**Kick-off: folding lensatic compass**

Infantry and mountain rescue teams need a hand compass for taking a bearing on a distant target, keeping a course at night and working on a map. It is a lensatic compass: it folds, is aimed like a rifle, and its dial is read through a lens. We plan 100,000 a year.

**Use**
- Folded, it goes into the issue pouch, 85 × 65 × 35 mm inside. Only the lanyard and its attachment may hang out.
- 198 g at most, without lanyard.
- Maps are 1:50,000. The straight edge must span 6 km (120 mm), marked every 100 m.
- Dial in degrees and in 6,400 mils. A sighted bearing may be 40 mils out at most.
- A course is set by feel, in clicks of 3°, as the drill teaches.
- Readable at night with no battery and no earlier exposure to light.
- After a 30° swing the dial settles to within 1° in 6 s.
- The dial turns freely with the compass tilted by 8°. It hangs within 2° of level where the earth's downward field is 35 to 50 µT.
- Sighting parts stay where they are put. The dial is held whenever the compass is folded away, without the user thinking of it.

**Abuse**
- −45 to +70 °C; rain, mud, and water 1 m deep must not reach the dial.
- A thumb pressing the glass with 100 N must not load the dial's bearing.
- The issue lanyard is a loop of 2.5 mm nylon cord. Its anchorage must hold the lanyard's test load, 333 N.
- The thumb hold takes a pull of 10 N.

**Cost**
Factory cost of 45 dollars, lights included. The lights will take a large share, so the rest has to be cheap to make and quick to assemble. Processes and suppliers are open.

---

**A 120 mm ruler in an 85 mm pouch**

The map and the pouch settle the layout. A rigid plate with a 120 mm edge does not fit an 85 mm pouch, so the ruler folds. Base and cover each carry 60.6 mm of it, and their ends meet when the cover lies flat at 180°.

The cover can then serve as the front sight, with a slot and a 0.4 mm wire. The lens has fine work to do: on a 38 mm dial, ticks every 20 mils stand 2π × 18.5 / 320 = 0.36 mm apart. The lens could have a hinge of its own, apart from the rear sight, but that costs another pin and more washers. I put both on one arm at the rear, with the sight slit at the arm's tip.

With the arm raised 60°, the scales lie 52 to 57 mm from the lens. A focal length of 64 mm puts their image about 0.3 to 0.5 m away, where the eye reads easily. The slit then looks through the middle of the cover's slot, which leaves 10° up and down for targets on a slope.

Wave washers squeezed on the pins hold things where they are put. At the cover, two of 25 N with a friction of 0.2 at 2.2 mm radius give 22 N mm. The cover weighs about 0.25 N at 31 mm, or 8 N mm.

**A dial that settles without liquid**

Liquid would damp the dial well. But the capsule holds about 12 cm³, and a light oil that grows by 0.1 % per kelvin gains 1.4 cm³ over 115 K. That needs a bellows, and any leak leaves a bubble. I use a dry dial instead, with a 38 mm magnet that sweeps 0.8 mm from the wall of a 0.6 mm copper cup. The eddy currents brake the swing and vanish at rest. I estimate 4 s to settle.

The dial hangs on a sapphire jewel over a carbide point. Its southern half is 0.17 mm thicker, to balance the downward pull on the magnet. At 8° of tilt its rising edge still has 1.3 mm below the window; it first touches at about 12°.

Only the magnet may be magnetic. Housing parts are aluminium; pins, arm and loop are brass; springs are bronze or beryllium copper.

The glass is in two layers. Under 100 N a 2 mm polycarbonate crystal alone would sag 1.3 mm. After 0.65 mm it meets the 1.6 mm capsule window and the two share the rest, which takes 0.4 of the 0.5 mm above the hub. A 1.5 mm crystal would use up that gap.

**Locking it through a sealed wall**

A push rod through the capsule's wall would need a sliding seal that stays tight in mud at −45 °C. I push through the rubber instead. A silicone boot wraps cup and window edge, and its floor has a diaphragm 1.2 mm thick. In the last 36° of folding, a tongue on the lens arm presses a lever. The lever's nose pushes the diaphragm in by 1.2 mm, and a pin on it raises a bronze leaf. At the hub the leaf gains at least 14.3/8 of that, 2.1 mm. It needs 1.0 mm to reach the hub and 0.5 mm to lift it into a cone under the window. The remaining 0.6 mm covers play, and the leaf flexes to take up what is left.

Cold must not apply the lock. From 20 to −45 °C the sealed air loses 101 × 65/293 = 22 kPa. I estimate that this raises the leaf by 0.4 mm of its 1.0 mm.

The housing's neck squeezes the boot's 1 mm wall onto the window's skirt by 14 to 26 %. A tongue on the window sits tight in the boot, and a key on the boot sits tight in the housing, so the index line stays on the sight line.

**Housing, ring and lanyard**

The lanyard rules out a plastic housing. Its split ring lies round a post on the base. If the ring has ridden up to the arm's knuckles, it pulls 5.7 mm above the middle of the 2.5 mm floor that carries the post. Over the floor's width of 17 mm that gives 333 × 5.7 / 18 mm³ = 105 MPa. Straight pull adds 8 MPa, and the 0.5 mm root fillet raises the peak by about half, to 170 MPa. Glass-filled nylon, warm and damp, doesn't hold that; A380 aluminium, which breaks at about 320 MPa, does. Zinc casts as easily, but the four castings, about 70 g in aluminium, would weigh 170 g and take the compass to some 230 g.

The course ring, or bezel, has 120 serrations, and a bronze leaf clicks into them. It runs in grease on the base's neck. A snap ring of 0.7 mm square wire, half in each part, holds it; the bezel is simply pushed on, which costs less than a threaded retainer.

The thumb loop doubles as the latch. Its waist springs over a rib on the cover's nose.

**What 100,000 a year and 45 dollars allow**

Base, cover, bottom plate and bezel are die cast, with ticks, serrations and countersinks in the die. Only the neck and its groove, the bezel's bore, the pin holes and the threads are machined. That asks for draft everywhere. Crystal, window, dial and lens are moulded with edge gates, so I use no ground glass. Lens arm and leaf come from progressive dies, and the cup is drawn. Pivot and hub are turned, because their seats must run true. The pins are headed rivets. Magnet, jewel, carbide point, washers, screws, split ring and seven tritium vials are bought.

Assembly starts with the base. The snap ring goes into the neck and the bezel over it. The lanyard ring drops over its post, then arm, washers and loop are riveted on the rear pin. Detent spring and cover follow on the hinge pin. The finished capsule enters from below, then the lever, and four screws close the plate.

**Against the brief**

- Pouch: met, 73.4 × 56.9 × 31.6 mm with the loop shut.
- Mass: met by estimate, 127 g; to be weighed.
- Map edge: met, 121.2 mm, with ticks every 2 mm.
- 3° clicks: met. Scales: the ticks are there, every 5° and every 20 mils, but their figures still have to be added. The 40 mil error is to be tested on every compass.
- Night reading: the vials need neither battery nor light; brightness to be tested.
- Settling in 6 s: to be tested.
- Tilt of 8°: met. Level hang: estimated within 1.4°, to be tested.
- Parts stay put: met for the cover by the sum above; arm and loop to be tested.
- Dial held when folded: not shown yet. There is 0.5 mm of lift on paper, but 0.3 mm of play at the lever's nose takes 0.3 × 14.3/8 = 0.5 of the 0.6 mm to spare. The tolerances must be added up, and the tongue lengthened if they ask for it, before the test.
- Temperature and water: to be tested.
- 100 N on the glass: not met yet at 70 °C. Only 0.1 mm is left by the sum, and polycarbonate 11 % softer, as it is near that heat, uses it up. The crystal must be thicker or the gap above the hub larger; then to be tested.
- Lanyard, 333 N: met in the base, 170 MPa against about 320; the bought ring is rated 600 N.
- Thumb hold, 10 N: met with hard-drawn wire, about 115 MPa with the pull in line with the pin, and 5 × 36 / 0.785 = 230 MPa at worst, square against a stop. Tight bends make that 340 MPa; hard C260 wire yields above 400. It is no carrying handle: 50 N would bend it.
- 45 dollars: not costed. Castings used nearly as cast, moulded optics, riveted pins and the pushed-on bezel serve it.

Some weak spots stay open. The bezel's joint is not sealed, so dirt under the crystal is cleaned out from below with the capsule removed; against mud it needs a seal. Bezel and neck are both aluminium and rely on their coats and grease, whose wear in grit is to be tested. The jewel's press fit may be loose at the edge of tolerance, though the dial's weight seats it; it needs a closer bore or a drop of cement. The base's die has some 6 mm steps that shut without lean; flash will grow there unless the toolmaker leans them.

design.py (build123d, millimetres) builds the pieces and their assembly, and ends with product, the parts list, where each made piece names the folder of its shop programs. Its other words: bodies: what moves as one, the first standing still; joins: how the copies of a body hold; joints: a tree, each at 0 in the pose drawn; flexible: thin and springy; stops: copies that meet at the end of a range; followers: pushed along until they touch; springs: their two ends; cables: drawn only; order: each copy with the way it comes from, and how far; show: about six seconds of the product at work; bends: pressed aside as the other moves; in_place: wound, tied or threaded where it sits; limbs: a latch, tab or flap that bends as part of its piece; yearly: how many are made in a year; spec: the ratings, loads, sizes and flows of such a product. Part 1 of 2:

FILE: design.py
"""Lensatic compass with an induction-damped dial. Only its magnet is magnetic."""
from math import acos, degrees, radians, sqrt, tan

from build123d import *


DRAFT, CORE_DRAFT, RIB_DRAFT, SHELL_DRAFT, ROOT_R, PLAY, FIT = 1.5, 2, 3, 5, 0.5, 0.05, 0.1
COVER_OPEN, ARM_OPEN, LOOP_OPEN, NORTH = 135, 75, 75, -70
ARM_BACK, LOOP_DOWN, LOOP_SHUT = ARM_OPEN - 90, -119, LOOP_OPEN + 2  # travel to their stops

# Base
PARTING, DECK, WALL_R = 5, 12, 26
SCREW_PITCH, EAR_R, EAR_BLEND, BOSS_R = 36.5, 5, 40, 2.4
EAR_WEB = [(-28.5, -11), (-22, -21), (22, -21), (25, -14), (21, -11)]
BLOCK_X, BLOCK_Y, POCKET_BACK, POCKET_FRONT, POCKET_Y = -39.2, 11.6, -37.2, -27, 8.8
REAR_X, REAR_Z, HINGE_X, HINGE_Z = -32.5, 9.5, 31, 16
LUG_R, LUG_W, LUG_Y, LUG_PAD_X, LUG_PAD_Z, HEEL_R = 3, 3.2, 12.8, 24, 14.5, 6
COLLAR_R, NECK_H, BORE_R, SEAT_R, SEAT_Z = 25, 3.1, 22.4, 23.5, 10.5  # neck, capsule bore and its shoulder
POCKET_Z, CHANNEL_X, CHANNEL_Z, POST_R, NOTCH_Y = 6.3, -33, 2.5, 5.5, 8.2  # channel and post for the lanyard ring
SLOT_X, SLOT_W = -31.5, 5.4  # slot for the lock lever

# Bottom plate and its ISO 7046 M2.5x6 screws
PLATE_T, PLATE_R, BEARER_R, RIB_R, RIB_W, RIB_ARC = 2, 24.4, 18.4, 25.2, 1.3, 56
SCREW_D, THREAD, SCREW_L, SCREW_HEAD, SCREW_HOLE = 2.5, 0.45, 6, 4.7, 2.9
TAP_DRILL, TAP_DEPTH, DRILL_DEPTH = 2.05, 5, 6

# Map edge, 1:50,000: a tick every 100 m
WING_T, WING_Y, EDGE_Y, EDGE_DROP, EDGE_LIP = 1.5, 26.3, 30.8, 6.5, 1
RULE_L, TICK_PITCH, TICK_W, TICK_DEPTH = 60.6, 2, 0.5, 0.25
RULE_Y = WING_Y - 1
RULE_SECTION = [(RULE_Y, 0), (RULE_Y, -WING_T), (EDGE_Y - WING_T, -EDGE_DROP - EDGE_LIP), (EDGE_Y, -EDGE_DROP - EDGE_LIP), (EDGE_Y, -EDGE_DROP), (WING_Y, 0)]

# Cover, with heights from the hinge's axis
RIM_Z, WING_Z, CEILING_Z, TOP_Z = 2.5, HINGE_Z - DECK, 10.7, 12.5
RIM_LAND, RIM_SLOPE = -20, 0.5  # the rim rises toward the hinge, so that it lands on the bezel's far side
COVER_R, RECESS_R, NOSE_X, NOSE_Y, NOSE_WALL, WING_NOTCH = 26.1, 24.7, -38.6, 10.8, 1.4, 4.7
BLEND_X, BLEND_Y, BLEND, BLEND_TURN = 17.5, 11, 8.7, 4
CATCH_X, CATCH_L, CATCH_W, CATCH_H = -32.2, 14, 2.5, 2.6  # spreads the loop's waist by 0.4 a side
REST_X, REST_L, REST_W, REST_H = -31.3, 7, 17, 0.7  # pad under the waist
SIGHT_X, SIGHT_L, SIGHT_W, SIGHT_MARK = -5.5, 27, 7, 0.8
WIRE_D, WIRE_L, STUD_PITCH, STUD_D, STUD_H = 0.4, 39, 33.5, 2.6, 0.6
BEAD_PITCH, BEAD_L, BEAD_W, BEAD_H, LIGHT_PITCH = 42.5, 13, 4.6, 1.6, 47  # a bead keeps the folded lens off the wire
VIAL_L, VIAL_W, VIAL_T = 5, 1.2, 0.6

# Bezel and its detent
BEZEL_Z, BEZEL_H, BEZEL_R, BEZEL_TOP_R, VIEW_R, CLICKS, TOOTH_DEPTH, BEZEL_LIGHT = 15, 8, 25.6, 23.6, 21.4, 120, 0.5, 18.3
BEZEL_BORE, BEZEL_DEPTH, BEZEL_ROOM, BEZEL_PLAY = 24, 2.7, 22.7, 0.15  # it runs in grease on the top of the neck
CRYSTAL_R, CRYSTAL_Z, CRYSTAL_T, LEDGE_Z, LEDGE_T = 22.2, 5.9, 2, 6.4, 1  # a thumb presses the crystal onto its ledge
GATE_FLAT = CRYSTAL_R - 0.5  # a flat on its rim keeps the gate's vestige clear of the bezel
SNAP_W, SNAP_R, SNAP_ARC, SNAP_Z, GROOVE_W, LEAD_IN = 0.7, 23.9, 345, 1.5, 0.9, 0.8  # snap ring of square wire, half in the neck and half in the bezel
SNAP_SEAT = SNAP_Z - GROOVE_W / 2
BEZEL_LIP = SNAP_SEAT - 0.15  # the bezel's groove reaches below the neck's, so that the ring springs into it
NECK_R, NECK_TOP = BEZEL_BORE - BEZEL_PLAY, BEZEL_Z + BEZEL_DEPTH
NECK_GROOVE_R, BEZEL_GROOVE_R = BEZEL_BORE - SNAP_W - FIT, BEZEL_BORE + SNAP_W / 2
DETENT_T, DETENT_W, DETENT_BEND = 0.25, 3.6, 0.5
TANG_X, TANG_W, TANG_L, FORK_W, FORK_T = 28, 3, 6, 1.5, 1.2  # tangs in forks keep the spring from turning with the cover
DETENT_Y = LUG_Y - DETENT_T  # the wave washers press its ears onto the drafted lugs
DETENT_PATH = [(HINGE_X, DETENT_Y), (23.5, DETENT_Y), (BEZEL_R + 1, 1.4), (BEZEL_R - 0.45, 0)]  # its nose seats on the flanks

# Pins, lens arm, thumb loop and lanyard ring
PIN_D, PIN_HOLE, PIN_BORE, HINGE_HEAD, REAR_HEAD = 2.5, 2.6, 1.7, 4, 5.5
WASHER_D, WASHER_HOLE, WASHER_T = 6, 2.7, 0.5
WAVE_T, WAVE_FREE, WAVE_H = 0.25, 0.85, 0.6  # wave washers, free and as fitted
ARM_T, ARM_BEND, ARM_Y, ARM_L, ARM_W = 1.2, 1.2, 7.4, 46, 28
CURL, CURL_GAP, CAM_W, CAM_L, SLIT_L, SLIT_W = 290, 5.6, 3.2, 1.8, 5, 1  # knuckles, cam tongue and sight slit
CURL_R, CURL_Y, ARM_Z = PIN_HOLE / 2, POCKET_Y - WAVE_H - 0.1, BEZEL_Z + BEZEL_H - REAR_Z
ARM_X = CURL_R + ARM_T + ARM_BEND
ARM_OUTLINE = [(ARM_X, ARM_Y), (11, ARM_Y), (23.5, ARM_W / 2), (40, ARM_W / 2), (ARM_L, 8.5)]
LENS_X, LENS_D, LENS_FLANGE, LENS_T = 32, 12, 14.4, 1.1
LENS_SPIGOT, LENS_CURVE = 0.7, 63  # biconvex, focal length 64
LOOP_D, LOOP_Z, LOOP_R, LOOP_BEND, EYE = 2, 21, 13, 2.3, 275
WAIST_ANGLE, WAIST_RUN, WAIST_R = 75, 3.6, 3
LOOP_Y, EYE_R, KNUCKLE_Y = BLOCK_Y + WAVE_H + LOOP_D / 2, (PIN_HOLE + LOOP_D) / 2, LUG_Y - DETENT_T - WAVE_H
HINGE_GRIP, REAR_GRIP = 2 * (LUG_Y + LUG_W + PLAY), 2 * LOOP_Y + LOOP_D + WASHER_T
RING_X, RING_R, RING_D, CORD_D = -41, 6.7, 1.6, 2.5
RING_Z = CHANNEL_Z + RING_D

# Boot, cup, window and pivot
BOOT_Z, BOOT_FLOOR, BOOT_R, BOOT_WALL, BOOT_TOP_R, BOOT_LIP, BOOT_KEY, SQUEEZE = 5.2, 3, 22.6, 1, 22.2, 0.6, 2, 0.2
CUP_R, CUP_T, CUP_H, CUP_CORNER, READING_LIGHT = 20.5, 0.6, 10.4, 2, 16
WINDOW_R, WINDOW_T, WINDOW_RIM, LIP_R, SKIRT_H, TONGUE_W, TONGUE_L, HUB_SEAT = 21.7, 1.6, 0.7, 21.1, 4, 4, 4, 0.8
PIVOT_H, POINT_D, POINT_L, POINT_HOLE = 7.4, 1, 7, 1.05
STEM_D, STEM_H, PIVOT_COLLAR, PIVOT_TAIL, PIVOT_HOLE = 2.2, 2.9, 4, 2, 2.1
SOCKET_DEPTH = STEM_H + POINT_L - PIVOT_H
PIVOT_SHAPE = [(STEM_D / 2, STEM_H), (STEM_D / 2, 1), (PIVOT_COLLAR / 2, 1), (PIVOT_COLLAR / 2, 0)]
PIVOT_PROFILE = [(0, STEM_H - SOCKET_DEPTH - 0.3), (POINT_HOLE / 2, STEM_H - SOCKET_DEPTH), (POINT_HOLE / 2, STEM_H), *PIVOT_SHAPE, (PIVOT_TAIL / 2, 0)]
CUP_Z = BOOT_Z + BOOT_FLOOR
FLOOR_Z, WINDOW_Z = CUP_Z + CUP_T, CUP_Z + CUP_H + PLAY  # the window seats on the rim, which is trimmed this much high

# Dial; its ticks (count, from, to, width) stand at 10 and 5 degrees and at 100 and 20 mils
DIAL_Z, DIAL_R, DIAL_T, DIAL_HOLE = 13.7, 19, 1, 5
DIAL_TICKS = [(36, 13.7, 15.7, 0.4), (72, 14.4, 15.7, 0.4), (64, 17, 18.8, 0.3), (320, 18.2, 18.8, 0.15)]
DIAL_LIGHTS = [(10.2, 0), (0, -8.3), (0, 8.3)]
ARROW_BASE, ARROW_TIP, PAD_H, KEY_PITCH, KEY_L, INDEX_FROM = 6.8, 13.4, 0.25, 18.5, 8, 3.5
MAGNET_L, MAGNET_W, MAGNET_T, MAGNET_EYE, HUB_FLANGE, FLANGE_TOP, DOME_R = 38, 5, 0.8, 9, 6, 1.8, 2.2
WEIGHT_X, WEIGHT_T = -5, 0.17  # the southern half is thicker, which balances the dip of northern latitudes
HUB_D, HUB_HOLE, HUB_BORE, JEWEL_D, JEWEL_H, JEWEL_CONE, DIAL_LIFT = 4.2, 4.3, 2.97, 3, 1.2, 0.7, 0.5  # bearing
TIP_Z, HUB_TOP, HUB_PILOT = FLOOR_Z + PIVOT_H - DIAL_Z, WINDOW_Z - DIAL_LIFT - 0.15 - DIAL_Z, DIAL_HOLE - PLAY
JEWEL_Z, CROWN_R = TIP_Z - JEWEL_CONE, sqrt(DOME_R**2 - (HUB_TOP - TIP_Z) ** 2)

# Dial lock: arm, lever, diaphragm, lift pin and leaf raise the hub into its seat in the window; the leaf takes up the overtravel
LEVER_X, LEVER_Z, LEVER_W, LEVER_H, LEVER_TAIL, TAIL_H, TRUNNION_D, TRUNNION_L = -BEARER_R, 3.6, 5, 2.6, 12.6, 5.2, 2, 8.6
LIFT_X, LIFT_D, LIFT_TIP, LIFT_HEAD, LIFT_HOLE = -6, 2, 0.3, 3.2, 2.3
DIAPHRAGM_R, DIAPHRAGM_T = 3.5, 1.2  # too stiff for cold or a change of altitude to apply the lock
RIVET_X, RIVET_Y, RIVET_D, RIVET_HOLE = -15.6, 2.1, 1.2, 1.3
RIVETS = [(RIVET_X, -RIVET_Y), (RIVET_X, RIVET_Y)]
LIFTER_T, LIFTER_W, LIFTER_EYE, LIFTER_BEND, LIFTER_HOLE, LIFTER_H = 0.12, 8, 5.6, 0.3, 3.2, 2.7
LIFTER_END, RAMP_FROM, RAMP_TO, EYE_FROM, RAMP = -17.4, -14.3, -4.6, -4, tan(radians(5))
LEVER_ROCK, DIAPHRAGM_FLEX, LIFTER_FLEX = -5.6, 4.9, 8.8
LIFTER_PATH = [(x, z + LIFTER_T / 2) for x, z in ((LIFTER_END, 0), (RAMP_FROM, 0), (RAMP_TO, (RAMP_TO - RAMP_FROM) * RAMP))]
LIFTER_PATH += [(x, LIFTER_H - LIFTER_T / 2 - x * RAMP) for x in (EYE_FROM, LIFTER_EYE / 2)]  # the eye is level when it carries the hub
LIFT_H = FLOOR_Z - BOOT_Z - DIAPHRAGM_T + (LIFT_X - LIFT_TIP - RAMP_FROM) * RAMP
LIFT_PROFILE = [(0, 0), (LIFT_HEAD / 2 - 0.2, 0), (LIFT_HEAD / 2, 0.2), (LIFT_HEAD / 2, 0.5), (LIFT_D / 2, 0.5), (LIFT_D / 2, LIFT_H - 0.5), (LIFT_TIP, LIFT_H), (0, LIFT_H)]
CUP_HOLES = [((0, 0), PIVOT_HOLE), ((LIFT_X, 0), LIFT_HOLE), *[(at, RIVET_HOLE) for at in RIVETS]]

ON_FLOOR = (Align.CENTER, Align.CENTER, Align.MIN)


def span(x0, x1, y0, y1, radius=0, mode=Mode.ADD):
    """A rectangle between two corners."""
    size = abs(x1 - x0), abs(y1 - y0)
    with Locations(((x0 + x1) / 2, (y0 + y1) / 2)):
        RectangleRounded(*size, radius, mode=mode) if radius else Rectangle(*size, mode=mode)


def mirrored(points):
    """A path from its half on the +y side."""
    return points + [(x, -y) for x, y in reversed(points) if y]


def drafted(outline, start, *ends, angle=DRAFT, mode=Mode.ADD):
    """Extrudes an outline from one height to others, narrowing by the draft."""
    for end in ends:
        prism = extrude(outline.sketch, abs(end - start), taper=angle, mode=Mode.PRIVATE)
        add(Pos(Z=start) * (prism if end > start else prism.mirror(Plane.XY)), mode=mode)


def turned(profile):
    """A body of revolution from (radius, height) corners."""
    with BuildPart() as body:
        with BuildSketch(Plane.XZ):
            Polygon(*profile, align=None)
        revolve()
    return body.part


def vee_groove(start, end, width):
    """An engraved line along x."""
    with BuildPart() as groove:
        with BuildSketch(Plane.YZ.offset(start)):
            RegularPolygon(width / 2, 4)
        extrude(amount=end - start)
    return groove.part


def vial_seat():
    Box(VIAL_L + 0.2, VIAL_W + 0.2, 2 * VIAL_T, mode=Mode.SUBTRACT)


def lug_pair(inner, reach, *heights):
    """Makes two drafted lugs of the last sketch; they are true to size at reach from the parting."""
    with BuildSketch(mode=Mode.PRIVATE) as plan, GridLocations(0, 2 * inner + LUG_W, 1, 2):
        Rectangle(4 * HINGE_X, LUG_W + 2 * reach * tan(radians(DRAFT)))
    with BuildPart() as pair:
        drafted(plan, *heights)
    extrude(amount=WING_Y, both=True)
    add(pair.part, mode=Mode.INTERSECT)


def map_edge():
    """The sloping edge, ticked from the hinge, with longer ticks at 500 and 1,000 m. Its top is at z = 0."""
    with BuildPart() as edge:
        with BuildSketch(Plane.YZ.offset(HINGE_X)):
            Polygon(*RULE_SECTION, align=None)
        extrude(amount=-RULE_L)
        for every, share in (10, 1), (5, 0.85), (1, 0.7):
            y, z = EDGE_Y - share * (EDGE_Y - WING_Y) - TICK_DEPTH, (share - 1) * EDGE_DROP
            with BuildSketch(*[Plane.YZ.offset(HINGE_X - x) for x in range(0, int(RULE_L) + 1, every * TICK_PITCH)]):
                Polygon((y - 0.2, 1), (y, z), (EDGE_Y - TICK_DEPTH, -EDGE_DROP), (EDGE_Y + 1, -EDGE_DROP), (EDGE_Y + 1, 1), align=None)
            extrude(amount=TICK_W / 2, both=True, mode=Mode.SUBTRACT)
    return edge.part


def base_wing():
    with BuildSketch() as wing:
        span(HINGE_X - RULE_L, HINGE_X, LOOP_Y + 1.5, RULE_Y)
        span(POCKET_FRONT - 1, -BORE_R, BLOCK_Y - 1, RULE_Y)
        span(-BORE_R, 0, BLOCK_Y, RULE_Y)
    return wing.sketch


def arm_pocket():
    """Room for the lens arm; a deeper channel round the post keeps the lanyard ring away from the lock lever."""
    with BuildPart() as room:
        for front, floor in (POCKET_FRONT, POCKET_Z), (CHANNEL_X, CHANNEL_Z):
            with BuildSketch(mode=Mode.PRIVATE) as pocket:
                span(POCKET_BACK, front, -POCKET_Y, POCKET_Y)
                span(BLOCK_X - 1, POCKET_BACK, -NOTCH_Y, NOTCH_Y)
                with Locations((RING_X, 0)):
                    Circle(POST_R, mode=Mode.SUBTRACT)
            with BuildPart() as level:
                drafted(pocket, DECK, floor, angle=CORE_DRAFT)
                fillet(level.edges().group_by(Axis.Z)[0], ROOT_R)
    return room.part


def capsule_room():
    # Seat of the plate, capsule bore and lever slot
    lean = tan(radians(CORE_DRAFT))
    with BuildPart() as room:
        add(turned([(0, 0), (PLATE_R + 0.3, 0), (PLATE_R + 0.2, PLATE_T), (SEAT_R + lean * (SEAT_Z - PLATE_T), PLATE_T), (SEAT_R, SEAT_Z),
                    (BORE_R + lean * (NECK_TOP - SEAT_Z), SEAT_Z), (BORE_R - lean, NECK_TOP + 1), (0, NECK_TOP + 1)]))
        with BuildSketch(mode=Mode.PRIVATE) as slot:
            span(SLOT_X - 0.3, 0, -SLOT_W / 2 - 0.3, SLOT_W / 2 + 0.3)
        drafted(slot, 0, SEAT_Z, angle=CORE_DRAFT)
    return room.part


def base_casting(stock=0):
    """The base as it leaves the die, with stock on its neck."""
    screw, under, top = SCREW_PITCH / 2, DECK - WING_T, NECK_TOP + stock
    with BuildPart() as base:
        # Rear block
        with BuildSketch(mode=Mode.PRIVATE) as block:
            span(BLOCK_X, 0, -BLOCK_Y, BLOCK_Y, 1.2)
        drafted(block, PARTING, 0, DECK)
        fillet(base.edges().group_by(Axis.Z)[-1], 0.4)
        # Wall, screw ears with their webs and bosses, collar and neck
        with BuildSketch(mode=Mode.PRIVATE) as wall:
            Circle(WALL_R)
        drafted(wall, PARTING, DECK)
        with BuildSketch(mode=Mode.PRIVATE) as ears:
            Circle(WALL_R)
            with Locations((screw, -screw), (-screw, -screw)):
                Circle(EAR_R)
            fillet([v for v in ears.vertices() if v.Y < -screw and abs(v.center().length - WALL_R) < 0.01], EAR_BLEND)
            Polygon(*EAR_WEB, align=None)
        drafted(ears, PARTING, PLATE_T)
        with Locations((screw, -screw, PARTING), (-screw, -screw, PARTING)):
            Cone(BOSS_R + 0.2, BOSS_R, DECK - PARTING, align=ON_FLOOR)
        fillet([e for e in base.edges().filter_by(GeomType.CIRCLE) if abs(e.radius - BOSS_R) < 0.3], ROOT_R)
        add(turned([(0, DECK), (COLLAR_R + 0.5, DECK), (COLLAR_R + 0.1, DECK + 0.4), (COLLAR_R, top - NECK_H),
                    (NECK_R + 1.3 * stock, top - NECK_H), (NECK_R + stock, top), (0, top)]))
        # Wing
        extrude(Pos(Z=under) * base_wing(), WING_T)
        add(Pos(Z=DECK) * map_edge())
        # Under the wing, wall and bosses draw downward
        with BuildSketch(mode=Mode.PRIVATE) as carrier:
            Circle(WALL_R + 0.2)
            span(-HINGE_X, HINGE_X, -HINGE_X, LUG_Y + 1, mode=Mode.SUBTRACT)
            span(POCKET_FRONT - 1, -screw, BLOCK_Y - 1, LUG_Y + 1.5)
            span(screw, HINGE_X, LUG_Y + 1, LUG_Y + LUG_W + 0.4)
        drafted(carrier, under, PARTING)
        with Locations((screw, screw, PLATE_T), (-screw, screw, PLATE_T)):
            Cone(EAR_R - 0.1, EAR_R + 0.1, under - PLATE_T, align=ON_FLOOR)
        # Hinge lugs, each with a pad behind its eye
        with BuildPart():
            with BuildSketch(Plane.XZ) as lug:
                span(screw, HINGE_X, PARTING, DECK)
                span(LUG_PAD_X, HINGE_X - LUG_R - 0.2, PARTING, LUG_PAD_Z, 0.6)
                Polygon((HINGE_X - LUG_R - 2, PARTING), (HINGE_X + LUG_R + 0.2, PARTING), (HINGE_X + LUG_R, HINGE_Z), (HINGE_X - LUG_R, HINGE_Z), align=None)
                fillet(lug.vertices().sort_by(Axis.X)[-1], HEEL_R)
                with Locations((HINGE_X, HINGE_Z)):
                    Circle(LUG_R)
            lug_pair(LUG_Y, HINGE_Z - PARTING, PARTING, HINGE_Z + LUG_R + 1)
        with BuildSketch(mode=Mode.PRIVATE) as forks, Locations((TANG_X, 0)), GridLocations(TANG_W + FORK_W, 2 * LUG_Y, 2, 2):
            Rectangle(FORK_W, FORK_T)
        drafted(forks, PARTING, DECK)
        # The top of the post stops the upright lens arm
        add(arm_pocket(), mode=Mode.SUBTRACT)
        with Locations(Pos(REAR_X, 0, REAR_Z) * Rot(Y=ARM_BACK - ARM_OPEN) * Pos(X=CURL_R)):
            Box(3, 2 * ARM_Y, ARM_Z, align=(Align.MIN, Align.CENTER, Align.MIN), mode=Mode.SUBTRACT)
        # Ribs round the plate
        with BuildSketch(mode=Mode.PRIVATE) as ribs, PolarLocations(0, 3, -90, 270):
            SlotArc(Edge.make_circle(RIB_R, start_angle=-RIB_ARC / 2, end_angle=RIB_ARC / 2), RIB_W)
        drafted(ribs, PLATE_T, 0, angle=RIB_DRAFT)
        add(capsule_room(), mode=Mode.SUBTRACT)
    return base.part


def make_base():
    with BuildPart() as base:
        add(base_casting())
        with BuildSketch(Plane.XZ):
            span(NECK_GROOVE_R, COLLAR_R, BEZEL_Z + SNAP_Z - GROOVE_W / 2, BEZEL_Z + SNAP_Z + GROOVE_W / 2)
        revolve(mode=Mode.SUBTRACT)
        with BuildSketch(Plane.XZ), Locations((HINGE_X, HINGE_Z), (REAR_X, REAR_Z)):
            Circle(PIN_HOLE / 2)
        extrude(amount=WING_Y, both=True, mode=Mode.SUBTRACT)
        with Locations((0, 0, PLATE_T)), GridLocations(SCREW_PITCH, SCREW_PITCH, 2, 2):
            Cylinder(SCREW_D / 2, TAP_DEPTH, align=ON_FLOOR, mode=Mode.SUBTRACT)
            Cylinder(TAP_DRILL / 2, DRILL_DEPTH, align=ON_FLOOR, mode=Mode.SUBTRACT)
    return base.part

def make_bottom_plate():
    with BuildPart() as plate:
        with BuildSketch(mode=Mode.PRIVATE) as outline:
            Circle(PLATE_R)
            with GridLocations(SCREW_PITCH, SCREW_PITCH, 2, 2):
                Circle(EAR_R - 0.3)
            fillet([v for v in outline.vertices() if abs(v.Y) > 1 and abs(v.center().length - PLATE_R) < 0.01], 1)
            span(SLOT_X, 0, -SLOT_W / 2, SLOT_W / 2, 0.5)
        drafted(outline, PLATE_T, 0, angle=RIB_DRAFT)
        # Ring that bears the capsule
        add(turned([(BEARER_R - 1, PLATE_T), (BEARER_R + 1, PLATE_T), (BEARER_R + 0.8, BOOT_Z), (BEARER_R - 0.8, BOOT_Z)]))
        fillet(plate.edges(Select.LAST).group_by(Axis.Z)[0], 0.6)
        # Saddles for the lock lever
        with BuildSketch(Plane.XY.offset(PLATE_T)), Locations((LEVER_X, 0)):
            RectangleRounded(6, TRUNNION_L + 0.6, 0.8)
        extrude(amount=BOOT_Z - PLATE_T, taper=RIB_DRAFT)
        with BuildSketch(mode=Mode.PRIVATE) as lane:
            span(-PLATE_R, 0, -SLOT_W / 2 - 0.1, SLOT_W / 2 + 0.1)
        drafted(lane, BOOT_Z, PLATE_T, angle=RIB_DRAFT, mode=Mode.SUBTRACT)
        with BuildSketch(Plane.XZ), Locations((LEVER_X, LEVER_Z + TRUNNION_D)):
            SlotOverall(3 * TRUNNION_D, TRUNNION_D + 0.2, rotation=90)
        extrude(amount=TRUNNION_L / 2 + 0.4, both=True, mode=Mode.SUBTRACT)
        with Locations(Rot(X=180)), GridLocations(SCREW_PITCH, SCREW_PITCH, 2, 2):
            CounterSinkHole(SCREW_HOLE / 2, SCREW_HEAD / 2 + 0.5, PLATE_T, 90)
    return plate.part


def cover_room():
    """Recess for the bezel and pocket for the lens arm."""
    with BuildPart() as room:
        with BuildSketch(Plane.XY.offset(RIM_Z)):
            Circle(RECESS_R)
        extrude(amount=CEILING_Z - RIM_Z, taper=2 * SHELL_DRAFT)
        with BuildSketch(Plane.XY.offset(RIM_Z)):
            span(NOSE_X + NOSE_WALL, 0, NOSE_WALL - NOSE_Y, NOSE_Y - NOSE_WALL, 1.5)
        extrude(amount=CEILING_Z - RIM_Z, taper=SHELL_DRAFT)
        fillet(room.edges().group_by(Axis.Z)[-1], ROOT_R)
    return room.part


def cover_casting():
    rim = Plane(Pos(RIM_LAND, 0, RIM_Z) * Rot(Y=-RIM_SLOPE))
    with BuildPart() as cover:
        # Shell, and the nose with its sighting mark
        with BuildSketch(mode=Mode.PRIVATE) as shell:
            Circle(COVER_R)
            span(NOSE_X, 0, -NOSE_Y, NOSE_Y)
            fillet([v for v in shell.vertices() if v.X < 0], 2.4)
        drafted(shell, WING_Z, RIM_Z, TOP_Z, angle=SHELL_DRAFT)
        split(bisect_by=rim)
        fillet(cover.edges().group_by(Axis.Z)[-1], 1.5)
        add(Pos(NOSE_X, 0, WING_Z) * Rot(Y=SHELL_DRAFT - 90) * vee_groove(-WING_Z, TOP_Z, SIGHT_MARK), mode=Mode.SUBTRACT)
        # Wing, whose end meets the base's wing at 180 degrees; knuckles, and the web between them
        with BuildSketch(Plane.XY.offset(WING_Z)):
            span(HINGE_X - RULE_L, HINGE_X, NOSE_Y - 1, RULE_Y)
            span(HINGE_X - WING_NOTCH, HINGE_X, KNUCKLE_Y - 1, HINGE_GRIP / 2 + 1.5, mode=Mode.SUBTRACT)
            span(0, HINGE_X + LUG_R - 0.5, 1 - KNUCKLE_Y, KNUCKLE_Y - 1)
        extrude(amount=WING_T)
        add(map_edge().mirror(Plane.XY.offset(WING_Z / 2)))
        with BuildPart():
            with BuildSketch(Plane.XZ), Locations((HINGE_X, 0)):
                Polygon((-8.8, WING_Z), (0, -LUG_R / 2), (LUG_R, 0), (LUG_R + 0.2, WING_Z), (LUG_R, WING_Z + 2.5), (-9, WING_Z + 4), align=None)
                Circle(LUG_R)
            lug_pair(KNUCKLE_Y - LUG_W, WING_Z, WING_Z, -LUG_R - 1, TOP_Z)
        roots = cover.edges().filter_by(GeomType.CIRCLE).filter_by_position(Axis.Z, WING_Z - PLAY, WING_Z + WING_T + PLAY)
        fillet([e for e in roots if e.length > 10 and e.center().Y > -1], ROOT_R)
        with BuildSketch(mode=Mode.PRIVATE) as blends, Locations(*[Pos(BLEND_X, side * BLEND_Y) * Rot(Z=side * BLEND_TURN) for side in (1, -1)]):
            RegularPolygon(BLEND, 4)
        with BuildPart():
            drafted(blends, WING_Z, RIM_Z, WING_Z + 3, angle=SHELL_DRAFT)
            split(bisect_by=rim)
        # The thumb loop's waist springs past the catch and comes to lie over the pad
        with BuildSketch(mode=Mode.PRIVATE) as catch, Locations((CATCH_X, 0)):
            SlotOverall(CATCH_L, CATCH_W, rotation=90)
        drafted(catch, TOP_Z, TOP_Z + CATCH_H, angle=RIB_DRAFT)
        fillet(cover.edges().group_by(Axis.Z)[-1], ROOT_R)
        with BuildSketch(mode=Mode.PRIVATE) as rest, Locations((REST_X, 0)):
            RectangleRounded(REST_L, REST_W, 1)
        drafted(rest, TOP_Z, TOP_Z + REST_H, angle=2 * SHELL_DRAFT)
        add(cover_room(), mode=Mode.SUBTRACT)
        # Sight slot, grooved studs for the wire and seats for two lights
        with BuildSketch(Plane.XY.offset(CEILING_Z)), Locations((SIGHT_X, 0)):
            SlotOverall(SIGHT_L, SIGHT_W)
        extrude(amount=TOP_Z - CEILING_Z, taper=SHELL_DRAFT, mode=Mode.SUBTRACT)
        with Locations(Pos(SIGHT_X, 0, CEILING_Z) * Rot(X=180)):
            with GridLocations(STUD_PITCH, 0, 2, 1):
                Cone(STUD_D / 2, STUD_D / 2 - 0.1, STUD_H, align=ON_FLOOR)
            Box(WIRE_L, WIRE_D + 2 * FIT, STUD_H, align=ON_FLOOR, mode=Mode.SUBTRACT)
            with GridLocations(LIGHT_PITCH, 0, 2, 1):
                vial_seat()
    return cover.part


def make_cover():
    with BuildPart() as cover:
        add(cover_casting())
        with Locations(Pos(X=HINGE_X) * Rot(X=90)):
            Hole(PIN_HOLE / 2)
    return cover.part


def make_sighting_wire():
    with BuildPart() as wire:
        Cylinder(WIRE_D / 2, WIRE_L, rotation=(0, 90, 0))
    return wire.part


def bezel_casting(stock=0):
    """The bezel as it leaves the die, with stock in its bore. The shut cover rests on its serrated band."""
    band, bore, under, pitch = HINGE_Z + RIM_Z - BEZEL_Z, BEZEL_DEPTH - stock, LEDGE_Z - LEDGE_T, 360 / CLICKS
    tooth = [(BEZEL_R - TOOTH_DEPTH, 0), (BEZEL_R, 0.45 * pitch), (BEZEL_R, 0.55 * pitch)]
    with BuildPart() as bezel:
        with BuildSketch():
            Polygon(*[Vector(r, 0).rotate(Axis.Z, a + k * pitch) for k in range(CLICKS) for r, a in tooth], align=None)
        extrude(amount=band, taper=1)
        add(turned([(0, band), (RECESS_R - 0.2, band), (BEZEL_TOP_R, BEZEL_H - 0.5), (BEZEL_TOP_R - 0.5, BEZEL_H), (0, BEZEL_H)]))
        add(turned([(0, 0), (BEZEL_BORE - stock, 0), (BEZEL_BORE - 1.5 * stock, bore), (BEZEL_ROOM + 0.2, bore), (BEZEL_ROOM, under), (VIEW_R + FIT, under),
                    (VIEW_R, LEDGE_Z), (CRYSTAL_R + FIT, LEDGE_Z), (CRYSTAL_R + 3 * FIT, BEZEL_H), (0, BEZEL_H)]), mode=Mode.SUBTRACT)
    return bezel.part


def make_bezel():
    with BuildPart() as bezel:
        add(bezel_casting())
        Cone(BEZEL_BORE + LEAD_IN, BEZEL_BORE, LEAD_IN, align=ON_FLOOR, mode=Mode.SUBTRACT)
        with Locations((0, 0, BEZEL_LIP)):
            Cylinder(BEZEL_GROOVE_R, SNAP_SEAT + GROOVE_W - BEZEL_LIP, align=ON_FLOOR, mode=Mode.SUBTRACT)
    return bezel.part


def make_crystal():
    step = LEDGE_Z - CRYSTAL_Z
    with BuildPart() as crystal:
        add(turned([(0, 0), (VIEW_R - 3 * FIT, 0), (VIEW_R - FIT, step), (CRYSTAL_R, step), (CRYSTAL_R, CRYSTAL_T), (0, CRYSTAL_T)]))
        split(bisect_by=Plane.XZ.offset(GATE_FLAT), keep=Keep.BOTTOM)
        with Locations((BEZEL_LIGHT, 0)):
            vial_seat()
    return crystal.part


def make_snap_ring():
    with BuildPart() as ring:
        with BuildSketch(Plane.XZ), Locations((SNAP_R, 0)):
            Rectangle(SNAP_W, SNAP_W)
        revolve(revolution_arc=SNAP_ARC)
    return ring.part


def make_lanyard_ring():
    with BuildPart() as ring:
        with BuildSketch(Plane.XZ), Locations((RING_R, 0)):
            SlotOverall(2 * RING_D, RING_D, rotation=90)
        revolve()
    return ring.part


def detent_ear():
    """An ear and its tang, about the hinge pin."""
    with BuildSketch() as ear:
        Circle(WASHER_D / 2)
        with Locations((TANG_X - HINGE_X, -TANG_L / 2)):
            RectangleRounded(TANG_W, TANG_L, ROOT_R)
    return ear.sketch


def make_detent_spring():
    """A strip that hangs on the hinge pin by its ears; its nose lies in a serration."""
    with BuildPart() as spring:
        with BuildSketch():
            with BuildLine():
                FilletPolyline(*mirrored(DETENT_PATH), radius=DETENT_BEND + DETENT_T / 2)
            trace(line_width=DETENT_T)
        extrude(amount=DETENT_W / 2, both=True)
        for y in DETENT_Y, -DETENT_Y:
            extrude(Pos(HINGE_X, y) * Rot(X=90) * detent_ear(), DETENT_T / 2, both=True)
        with Locations(Pos(X=HINGE_X) * Rot(X=90)):
            Hole(PIN_HOLE / 2)
    return spring.part


def lens_plate():
    with BuildSketch() as plate:
        with BuildLine():
            FilletPolyline(*mirrored(ARM_OUTLINE), radius=[8, 20, 12, 3, 3, 12, 20, 8])
            Line((ARM_X, ARM_Y), (ARM_X, -ARM_Y))
        make_face()
        with Locations((ARM_L, 0)):
            SlotOverall(2 * SLIT_L, SLIT_W, mode=Mode.SUBTRACT)
        with Locations((LENS_X, 0)):
            Circle(LENS_D / 2, mode=Mode.SUBTRACT)
    return plate.sketch


def make_lens_arm():
    foot = ARM_Z - ARM_BEND
    with BuildPart() as arm:
        # Two curled knuckles; the tongue between them presses the lock lever in the last 36 degrees
        with BuildSketch():
            for side in (1, -1):
                span(CURL_R, CURL_R + ARM_T, side * CURL_GAP / 2, side * CURL_Y)
        revolve(axis=Axis.Y, revolution_arc=CURL)
        with BuildSketch(Plane.YZ.offset(CURL_R)):
            Polygon((-CURL_Y, 0), (CURL_Y, 0), (ARM_Y, foot), (-ARM_Y, foot), align=None)
            Rectangle(CAM_W, 2 * CAM_L)
        extrude(amount=ARM_T)
        revolve(arm.faces().sort_by(Axis.Z)[-1], Axis((ARM_X, 0, foot), (0, 1, 0)), 90)
        extrude(Pos(Z=ARM_Z) * lens_plate(), ARM_T)
    return arm.part


def make_lens():
    r = LENS_D / 2 - FIT
    sag = LENS_CURVE - (LENS_CURVE**2 - r**2) ** 0.5
    with BuildPart() as lens:
        with BuildSketch(Plane.XZ):
            with BuildLine():
                Polyline((r, -LENS_SPIGOT), (r, 0), (LENS_FLANGE / 2, 0), (LENS_FLANGE / 2, LENS_T), (r, LENS_T))
                RadiusArc((0, LENS_T + sag), (r, LENS_T), LENS_CURVE)
                RadiusArc((r, -LENS_SPIGOT), (0, -LENS_SPIGOT - sag), LENS_CURVE)
                Line((0, LENS_T + sag), (0, -LENS_SPIGOT - sag))
            make_face()
        revolve()
    return lens.part


def loop_path():
    """Eye, leg, a waist that comes to lie over the shut cover's nose, and the thumb ring."""
    inward = Vector(1, 0).rotate(Axis.Z, -WAIST_ANGLE)
    foot, corner = Vector(-EYE_R, LOOP_Y, 0), Vector(-EYE_R, LOOP_Y, LOOP_Z)
    step = corner + inward * WAIST_RUN
    centre = step + inward.rotate(Axis.Z, 90) * WAIST_R
    end = centre + Vector(0, -WAIST_R).rotate(Axis.Z, degrees(acos(centre.Y / (WAIST_R + LOOP_R))))
    with BuildLine() as path:
        ThreePointArc(*[foot.rotate(Axis.Y, -EYE * k) for k in (1, 0.5, 0)])
        FilletPolyline(foot, corner, step, radius=LOOP_BEND)
        waist = TangentArc(step, end, tangent=inward)
        mirror(about=Plane.XZ)
        TangentArc(end, (end.X, -end.Y, end.Z), tangent=waist % 1)
    return path.wire()


def make_thumb_loop():
    path = loop_path()
    with BuildPart() as loop:
        with BuildSketch(Plane(path @ 0, z_dir=path % 0)):
            Circle(LOOP_D / 2)
        sweep(path=path)
    return loop.part


def pin_profile(grip, head_d, tail):
    """A semi-tubular rivet, from its head to the given tail."""
    head = [(0, 1), (head_d / 2 - 0.9, 0.9), (head_d / 2, 0.4), (head_d / 2, 0), (PIN_D / 2, 0)]
    return head + [(r, z - grip) for r, z in (*tail, (PIN_BORE / 2, 0.5), (0, 0.8))]


def clinch(d):
    return [(PIN_D / 2, 0), (d / 2, 0), (d / 2 - 0.2, -0.4), (PIN_BORE / 2 + 0.3, -0.4), (PIN_BORE / 2, -0.1)]


def make_hinge_pin():
    return turned(pin_profile(HINGE_GRIP, HINGE_HEAD, clinch(3.4)))


def make_rear_pin():
    return turned(pin_profile(REAR_GRIP, REAR_HEAD, clinch(4)))


def cup_body(inset=0, floor=0, height=CUP_H):
    """All that lies within the cup's outside, less an inset."""
    with BuildPart() as body:
        with Locations((0, 0, floor)):
            Cylinder(CUP_R - inset, height - floor, align=ON_FLOOR)
        fillet(body.edges().sort_by(Axis.Z)[0], CUP_CORNER + CUP_T - inset)
    return body.part


def make_damping_cup():
    with BuildPart() as cup:
        add(cup_body())
        add(cup_body(CUP_T, CUP_T), mode=Mode.SUBTRACT)
        for at, d in CUP_HOLES:
            with Locations(at):
                Hole(d / 2)
    return cup.part


def window_tongue(inner, outer, width):
    """A piece of a ring, opposite the index line."""
    with BuildSketch() as tongue:
        Circle(outer)
        Circle(inner, mode=Mode.SUBTRACT)
        span(-WALL_R, 0, -width / 2, width / 2, mode=Mode.INTERSECT)
    return tongue


def make_boot():
    # The neck squeezes its wall onto the cup and the window's skirt, and its lip holds the window down
    seat, seal, lip, inside = SEAT_Z + SQUEEZE - CUP_Z, NECK_TOP - 0.5 - CUP_Z, CUP_H + WINDOW_RIM - FIT, BOOT_R - BOOT_WALL
    with BuildPart() as boot:
        add(turned([(0, -BOOT_FLOOR), (CUP_R, -BOOT_FLOOR), (SEAT_R, 0), (SEAT_R, seat), (BOOT_R, seat), (BOOT_R, seal), (BOOT_TOP_R, seal + 1),
                    (BOOT_TOP_R, lip + BOOT_LIP), (LIP_R, lip + BOOT_LIP), (LIP_R, lip), (inside, lip), (inside, CUP_H / 2), (0, CUP_H / 2)]))
        add(cup_body(SQUEEZE), mode=Mode.SUBTRACT)
        # A tight socket for the window's tongue and a tight key in the lever slot put the index on the sight line
        drafted(window_tongue(CUP_R - CUP_T, inside, TONGUE_W - SQUEEZE), CUP_H / 2, CUP_H - SKIRT_H - TONGUE_L - 0.4, mode=Mode.SUBTRACT)
        with BuildSketch(), Locations((-SEAT_R, 0)):
            Rectangle(2 * BOOT_KEY, SLOT_W + SQUEEZE)
        extrude(amount=seat)
        # Room for the rivet heads, and the diaphragm under the lift pin
        for at, r in ((0, 0), 1.7), *[(at, RIVET_D) for at in RIVETS], ((LIFT_X, 0), DIAPHRAGM_R):
            with Locations((*at, DIAPHRAGM_T - BOOT_FLOOR)):
                Cylinder(r, BOOT_FLOOR, align=ON_FLOOR, mode=Mode.SUBTRACT)
        fillet(boot.edges(Select.LAST).group_by(Axis.Z)[0], ROOT_R)
    return boot.part


def make_window():
    """A cap that seats on the cup's rim. The cone under its middle centres the locked hub."""
    seat, inner, outer = DOME_R * sqrt(2) - (WINDOW_Z - DIAL_Z - TIP_Z - DIAL_LIFT), CUP_R + FIT + PLAY, WINDOW_R - PLAY
    with BuildPart() as window:
        add(turned([(0, 0), (seat, 0), (seat + HUB_SEAT, -HUB_SEAT), (HUB_FLANGE / 2 - 0.5, -HUB_SEAT), (HUB_FLANGE / 2 - 0.3, 0), (CUP_R + FIT, 0),
                    (inner, -SKIRT_H), (outer, -SKIRT_H), (WINDOW_R, 0), (WINDOW_R, WINDOW_RIM), (LIP_R, WINDOW_RIM), (LIP_R, WINDOW_T), (0, WINDOW_T)]))
        drafted(window_tongue(inner, outer, TONGUE_W), -SKIRT_H, -SKIRT_H - TONGUE_L, angle=0.6)
        add(Pos(Z=WINDOW_T) * vee_groove(INDEX_FROM, CUP_R, 0.4), mode=Mode.SUBTRACT)  # index line
    return window.part


def make_pivot():
    return turned(PIVOT_PROFILE + [(PIVOT_TAIL / 2, -CUP_T), (1.5, -CUP_T), (1.3, -CUP_T - 0.5), (0, -CUP_T - 0.5)])


def make_pivot_point():
    return turned([(0, 0), (POINT_D / 2, -POINT_D), (POINT_D / 2, -POINT_L), (0, -POINT_L)])  # it stands on the bottom of its socket


def hub_body(*tail):
    """Its dome is a ball about the pivot's tip. Its pilot centres the dial and bears the magnet, so that staking spares the dial."""
    floor = JEWEL_Z + JEWEL_H
    with BuildPart() as hub:
        with BuildSketch(Plane.XZ):
            with BuildLine():
                Polyline((DOME_R, TIP_Z), (HUB_FLANGE / 2, FLANGE_TOP), (HUB_FLANGE / 2, DIAL_T), (HUB_PILOT / 2, DIAL_T), (HUB_PILOT / 2, 0), (HUB_D / 2, 0),
                         *tail, (HUB_BORE / 2, tail[-1][1]), (HUB_BORE / 2, floor), (0, floor), (0, HUB_TOP), (CROWN_R, HUB_TOP))
                RadiusArc((CROWN_R, HUB_TOP), (DOME_R, TIP_Z), DOME_R)
            make_face()
        revolve()
    return hub.part


def make_hub():
    return hub_body((HUB_D / 2, -MAGNET_T), (2.6, -MAGNET_T), (2.5, -MAGNET_T - 0.4))


def make_magnet():
    with BuildPart() as magnet:
        with BuildSketch() as bar:
            Rectangle(MAGNET_L, MAGNET_W)
            Circle(MAGNET_EYE / 2)
            fillet(bar.vertices(), 0.8)
        extrude(amount=MAGNET_T)
        Hole(HUB_HOLE / 2)
    return magnet.part

def make_dial():
    """A clear card, through which the magnet and the reading light show."""
    with BuildPart() as dial:
        Cylinder(DIAL_R, DIAL_T, align=ON_FLOOR)
        # Below, ribs key the magnet to the scale, and the weight balances it
        with BuildSketch(), GridLocations(KEY_PITCH, MAGNET_W + DIAL_T + FIT, 2, 2):
            Rectangle(KEY_L, DIAL_T)
        extrude(amount=-MAGNET_T)
        with BuildSketch():
            span(-WALL_R, WEIGHT_X, -DIAL_R, DIAL_R)
            Circle(DIAL_R, mode=Mode.INTERSECT)
            Rectangle(2 * WALL_R, MAGNET_W + FIT, mode=Mode.SUBTRACT)
        extrude(amount=-WEIGHT_T)
        # Above, a ridge follows the magnet; the north arrow and two pads carry the lights
        with BuildSketch(Plane.XY.offset(DIAL_T)):
            Circle(MAGNET_EYE / 2)
            span(-ARROW_TIP, ARROW_BASE - 0.6, -MAGNET_W / 2, MAGNET_W / 2)
            Polygon(*mirrored([(ARROW_TIP, 1.1), (ARROW_BASE, 3.4)]), align=None)
            with Locations(*DIAL_LIGHTS[1:]):
                RectangleRounded(7.5, 6, 0.6)
        extrude(amount=PAD_H, taper=45)
        with Locations((0, 0, DIAL_T + PAD_H)):
            CounterBoreHole(DIAL_HOLE / 2, HUB_FLANGE / 2 + 0.2, PAD_H)
            with Locations(*DIAL_LIGHTS):
                vial_seat()
        for count, *size in DIAL_TICKS:
            tick = vee_groove(*size)
            with Locations((0, 0, DIAL_T)), PolarLocations(0, count):
                add(tick, mode=Mode.SUBTRACT)
    return dial.part


def make_lock_lever():
    # Its nose is a round button as wide as the lift pin's head; at rest it stands on the bottom plate
    nose = LIFT_X - LEVER_X
    with BuildPart() as lever:
        with Locations((nose, 0, PLATE_T - LEVER_Z)):
            Cylinder(LIFT_HEAD / 2, BOOT_Z - PLATE_T, align=ON_FLOOR)
        fillet(lever.edges().filter_by(GeomType.CIRCLE), ROOT_R)
        with BuildSketch(Plane.XZ):
            Polygon((nose, 0.3), (0, LEVER_H / 2), (-2.5, LEVER_H / 2), (-10, TAIL_H), (-LEVER_TAIL, TAIL_H), (-LEVER_TAIL, TAIL_H - LEVER_H),
                    (-1, -LEVER_H / 2), (nose, -LEVER_H / 2), align=None)
        extrude(amount=LEVER_W / 2, both=True)
        Cylinder(TRUNNION_D / 2, TRUNNION_L, rotation=(90, 0, 0))
    return lever.part


def make_lift_pin():
    return turned(LIFT_PROFILE)


def lifter_outline(eye_x=0):
    with BuildSketch() as leaf:
        Polygon(*mirrored([(eye_x, LIFTER_EYE / 2), (LIFT_X, LIFTER_EYE / 2), (RAMP_FROM, LIFTER_W / 2), (LIFTER_END, LIFTER_W / 2)]), align=None)
        fillet(leaf.vertices().group_by(Axis.X)[0], ROOT_R)
        with Locations((eye_x, 0)):
            Circle(LIFTER_EYE / 2)
            Circle(LIFTER_HOLE / 2, mode=Mode.SUBTRACT)
        with Locations(*RIVETS):
            Circle(RIVET_HOLE / 2, mode=Mode.SUBTRACT)
    return leaf.sketch


def make_dial_lifter():
    with BuildPart() as lifter:
        with BuildSketch(Plane.XZ):
            with BuildLine():
                FilletPolyline(*LIFTER_PATH, radius=LIFTER_BEND + LIFTER_T / 2)
            trace(line_width=LIFTER_T)
        extrude(amount=LIFTER_W, both=True)
        extrude(lifter_outline(), PIVOT_H, mode=Mode.INTERSECT)
    return lifter.part


def make_jewel():
    return turned([(0, JEWEL_CONE), (0.85, 0), (JEWEL_D / 2, 0), (JEWEL_D / 2, JEWEL_H - 0.15), (JEWEL_D / 2 - 0.15, JEWEL_H), (0, JEWEL_H)])


def make_light_vial():
    with BuildPart() as vial:
        Box(VIAL_L, VIAL_W, VIAL_T, align=ON_FLOOR)
    return vial.part


def make_resin_bead():
    with BuildPart() as bead:
        with BuildSketch():
            SlotOverall(BEAD_L, BEAD_W)
        extrude(amount=BEAD_H)
        fillet(bead.edges().group_by(Axis.Z)[-1], BEAD_H - 0.1)
        with Locations(((STUD_PITCH - BEAD_PITCH) / 2, 0)):
            Cylinder(STUD_D / 2, STUD_H, align=ON_FLOOR, mode=Mode.SUBTRACT)
        with Locations((-BEAD_PITCH / 2, 0)):
            Box(WIRE_L, WIRE_D, WIRE_D, align=ON_FLOOR, mode=Mode.SUBTRACT)
    return bead.part


def make_washer():
    with BuildPart() as washer:
        Cylinder(WASHER_D / 2, WASHER_T, align=ON_FLOOR)
        Hole(WASHER_HOLE / 2)
    return washer.part


def make_wave_washer():
    # At its free height, which overfills its gap on both sides
    low, high = (WAVE_H - WAVE_FREE + WAVE_T) / 2, (WAVE_H + WAVE_FREE - WAVE_T) / 2
    with BuildPart() as washer:
        with BuildSketch(Plane.XZ):
            with BuildLine():
                ThreePointArc((-WASHER_D / 2, low), (0, high), (WASHER_D / 2, low))
            trace(line_width=WAVE_T)
        extrude(amount=WASHER_D, both=True)
        Cylinder(WASHER_D / 2, 2 * WAVE_FREE, mode=Mode.INTERSECT)
        Hole(WASHER_HOLE / 2)
    return washer.part


def make_screw():
    head, shank = SCREW_HEAD / 2, SCREW_D / 2
    with BuildPart() as screw:
        add(turned([(0, 0), (head, 0), (head, -0.4), (shank, shank - head - 0.4), (shank, 0.25 - SCREW_L), (shank - 0.25, -SCREW_L), (0, -SCREW_L)]))
        with BuildSketch(Plane.XZ, Plane.YZ):
            Polygon((-1.4, 0), (-0.4, -1.5), (0.4, -1.5), (1.4, 0), align=None)
        extrude(amount=0.3, both=True, mode=Mode.SUBTRACT)
    return screw.part


def make_rivet():
    head = [(RIVET_D / 2, 0), (1.05, 0), (0.7, 0.5), (0, 0.7)]
    return turned(head[::-1] + [(r, -CUP_T - LIFTER_T - z) for r, z in head])


def on_pin(x, z, y):
    """A place on a cross pin, facing outward."""
    return Pos(x, y, z) * Rot(X=-90 if y > 0 else 90)


CORD_HALVES = [
    [(-54, 13, 1), (-65, 38, 1), (-63, 58, 2), (-51, 67, 1), (-26, 66, 1), (10, 44, 1), (32, 38, 1), (60, 36, 1), (78, 33, 1), (58, 31, 1),
     (30, 34, 1), (6, 39, 1), (-14, 52, 1), (-29, 66, 2), (-35, 77, 3), (-24, 66, 3), (-8, 54, 2), (15, 43, 2), (38, 41, 1), (63, 41, 1),
     (85, 37, 1), (99, 36, 1), (96, 47, 1), (76, 48, 2), (58, 53, 1), (38, 53, 1), (15, 55, 2), (-8, 59, 3), (-27, 75, 3)],
    [(-56, 11, 1), (-68, 39, 1), (-65, 61, 1), (-52, 71, 1), (-25, 68, 1), (12, 49, 1), (34, 44, 1), (74, 45, 1), (85, 42, 1), (74, 49, 1),
     (36, 47, 1), (13, 52, 1), (-11, 59, 2), (-29, 69, 2), (-40, 78, 1), (-28, 74, 1), (-8, 62, 1), (14, 55, 1), (37, 50, 2), (73, 47, 3),
     (82, 47, 2), (74, 57, 1), (59, 60, 1), (41, 58, 1), (16, 59, 1), (-7, 62, 2), (-27, 78, 2)]]
KNOT = [(-32, 79, 1), (-35, 82, 2), (-32, 84, 3), (-30, 81, 3), (-32, 82, 2), (-36, 87, 2)]


def lanyard():
    """From the knot through the ring and back."""
    apex, turn = RING_X - RING_R, RING_D + CORD_D / 2
    hitch = [(apex, 1.5, RING_Z + turn), (apex + turn, 0, RING_Z), (apex, -1.5, RING_Z - turn), (apex - 4, 1, RING_Z - turn)]
    halves = [half + [(x + k, y + k, layer) for x, y, layer in KNOT] for k, half in enumerate(CORD_HALVES)]
    first, second = ([(x, y, (layer - 0.5) * CORD_D) for x, y, layer in half] for half in halves)
    path = [Vector(p) for p in first[::-1] + hitch + second]
    return [["base", p, (after - before).normalized()] for before, p, after in zip(path[:1] + path, path, path[1:] + path[-1:])]


if __name__ == "__main__":
    cover = Pos(HINGE_X, 0, HINGE_Z) * Rot(Y=COVER_OPEN) * Pos(X=-HINGE_X)
    ceiling = cover * Pos(SIGHT_X, 0, CEILING_Z)
    arm = Pos(REAR_X, 0, REAR_Z) * Rot(Y=-ARM_OPEN)
    dial = Pos(Z=DIAL_Z) * Rot(Z=NORTH)
    vial, wave, bead, screw, rivet = make_light_vial(), make_wave_washer(), make_resin_bead(), make_screw(), make_rivet()
    assembly = Compound(children=[
        Location() * make_base(),  # Base-1
        Location() * make_bottom_plate(),  # Bottom plate-1
        *[at * Pos(Z=0.1) * Rot(X=180) * screw for at in GridLocations(SCREW_PITCH, SCREW_PITCH, 2, 2)],  # Screw
        cover * make_cover(),  # Cover-1
        ceiling * Pos(Z=-WIRE_D / 2) * make_sighting_wire(),  # Sighting wire-1
        *[ceiling * Rot(X=180) * at * bead for at in PolarLocations(BEAD_PITCH / 2, 2)],  # Resin bead
        on_pin(HINGE_X, HINGE_Z, HINGE_GRIP / 2) * make_hinge_pin(),  # Hinge pin-1
        Pos(Z=HINGE_Z) * make_detent_spring(),  # Detent spring-1
        *[on_pin(HINGE_X, HINGE_Z, y) * wave for y in (KNUCKLE_Y, -KNUCKLE_Y)],  # Wave washer
        *[on_pin(REAR_X, REAR_Z, y) * Pos(Z=WAVE_H) * Rot(X=180) * wave for y in (CURL_Y, -CURL_Y)],  # Wave washer
        *[on_pin(REAR_X, REAR_Z, y) * wave for y in (BLOCK_Y, -BLOCK_Y)],  # Wave washer
        on_pin(REAR_X, REAR_Z, -LOOP_Y - LOOP_D / 2) * make_washer(),  # Washer-1
        on_pin(REAR_X, REAR_Z, LOOP_Y + LOOP_D / 2) * make_rear_pin(),  # Rear pin-1
        arm * make_lens_arm(),  # Lens arm-1
        arm * Pos(LENS_X, 0, ARM_Z + ARM_T) * make_lens(),  # Lens-1
        Pos(REAR_X, 0, REAR_Z) * Rot(Y=-LOOP_OPEN) * make_thumb_loop(),  # Thumb loop-1
        Pos(RING_X, 0, RING_Z) * make_lanyard_ring(),  # Lanyard ring-1
        Pos(Z=BEZEL_Z) * make_bezel(),  # Bezel-1
        Pos(Z=BEZEL_Z + SNAP_SEAT + SNAP_W / 2) * make_snap_ring(),  # Snap ring-1
        Pos(Z=BEZEL_Z + CRYSTAL_Z) * make_crystal(),  # Crystal-1
        Pos(Z=CUP_Z) * make_boot(),  # Boot-1
        Pos(Z=CUP_Z) * make_damping_cup(),  # Damping cup-1
        Pos(Z=WINDOW_Z) * make_window(),  # Window-1
        Pos(Z=FLOOR_Z) * make_pivot(),  # Pivot-1
        Pos(Z=FLOOR_Z + PIVOT_H) * make_pivot_point(),  # Pivot point-1
        Pos(Z=FLOOR_Z) * make_dial_lifter(),  # Dial lifter-1
        Pos(LIFT_X, 0, BOOT_Z + DIAPHRAGM_T) * make_lift_pin(),  # Lift pin-1
        *[Pos(*at, FLOOR_Z + LIFTER_T) * rivet for at in RIVETS],  # Rivet
        Pos(LEVER_X, 0, LEVER_Z) * make_lock_lever(),  # Lock lever-1
        dial * make_dial(),  # Dial-1
        dial * make_hub(),  # Hub-1
        dial * Pos(Z=JEWEL_Z) * make_jewel(),  # Jewel-1
        dial * Pos(Z=-MAGNET_T) * make_magnet(),  # Magnet-1
        *[dial * Pos(*at, DIAL_T + PAD_H - VIAL_T) * vial for at in DIAL_LIGHTS],  # Light vial
        *[ceiling * at * vial for at in GridLocations(LIGHT_PITCH, 0, 2, 1)],  # Light vial
        Pos(BEZEL_LIGHT, 0, BEZEL_Z + CRYSTAL_Z) * vial,  # Light vial-6
        Pos(READING_LIGHT, 0, FLOOR_Z) * Rot(Z=90) * vial,  # Light vial-7
    ])


def made(name, material, finish, **more):
    return {name: {"folder": name.lower().replace(" ", "_"), "material": material, "finish": finish, **more}}


def copies(name, *numbers):
    return [f"{name}-{n}" for n in numbers]


def put(names, way, travel=25):
    return {"put": [names] if isinstance(names, str) else names, "from": way, "travel": travel}


def hinge(body, x, z, **more):
    return {"name": body, "type": "hinge", "on": "base", "moves": body, "at": [x, 0, z], "axis": LEFT, **more}


GREEN, WHITE, BLACKENED = "#505a3c paint", "#ebe7dc paint", "blackened brass"  # also for blackened bronze
UP, DOWN, LEFT, RIGHT, BACK = (0, 0, 1), (0, 0, -1), (0, 1, 0), (0, -1, 0), (-1, 0, 0)
INTO_COVER, ONTO_ARM = Vector(DOWN).rotate(Axis.Y, COVER_OPEN), Vector(UP).rotate(Axis.Y, -ARM_OPEN)

product = {
    "name": "Lensatic compass",
    "yearly": 100000,
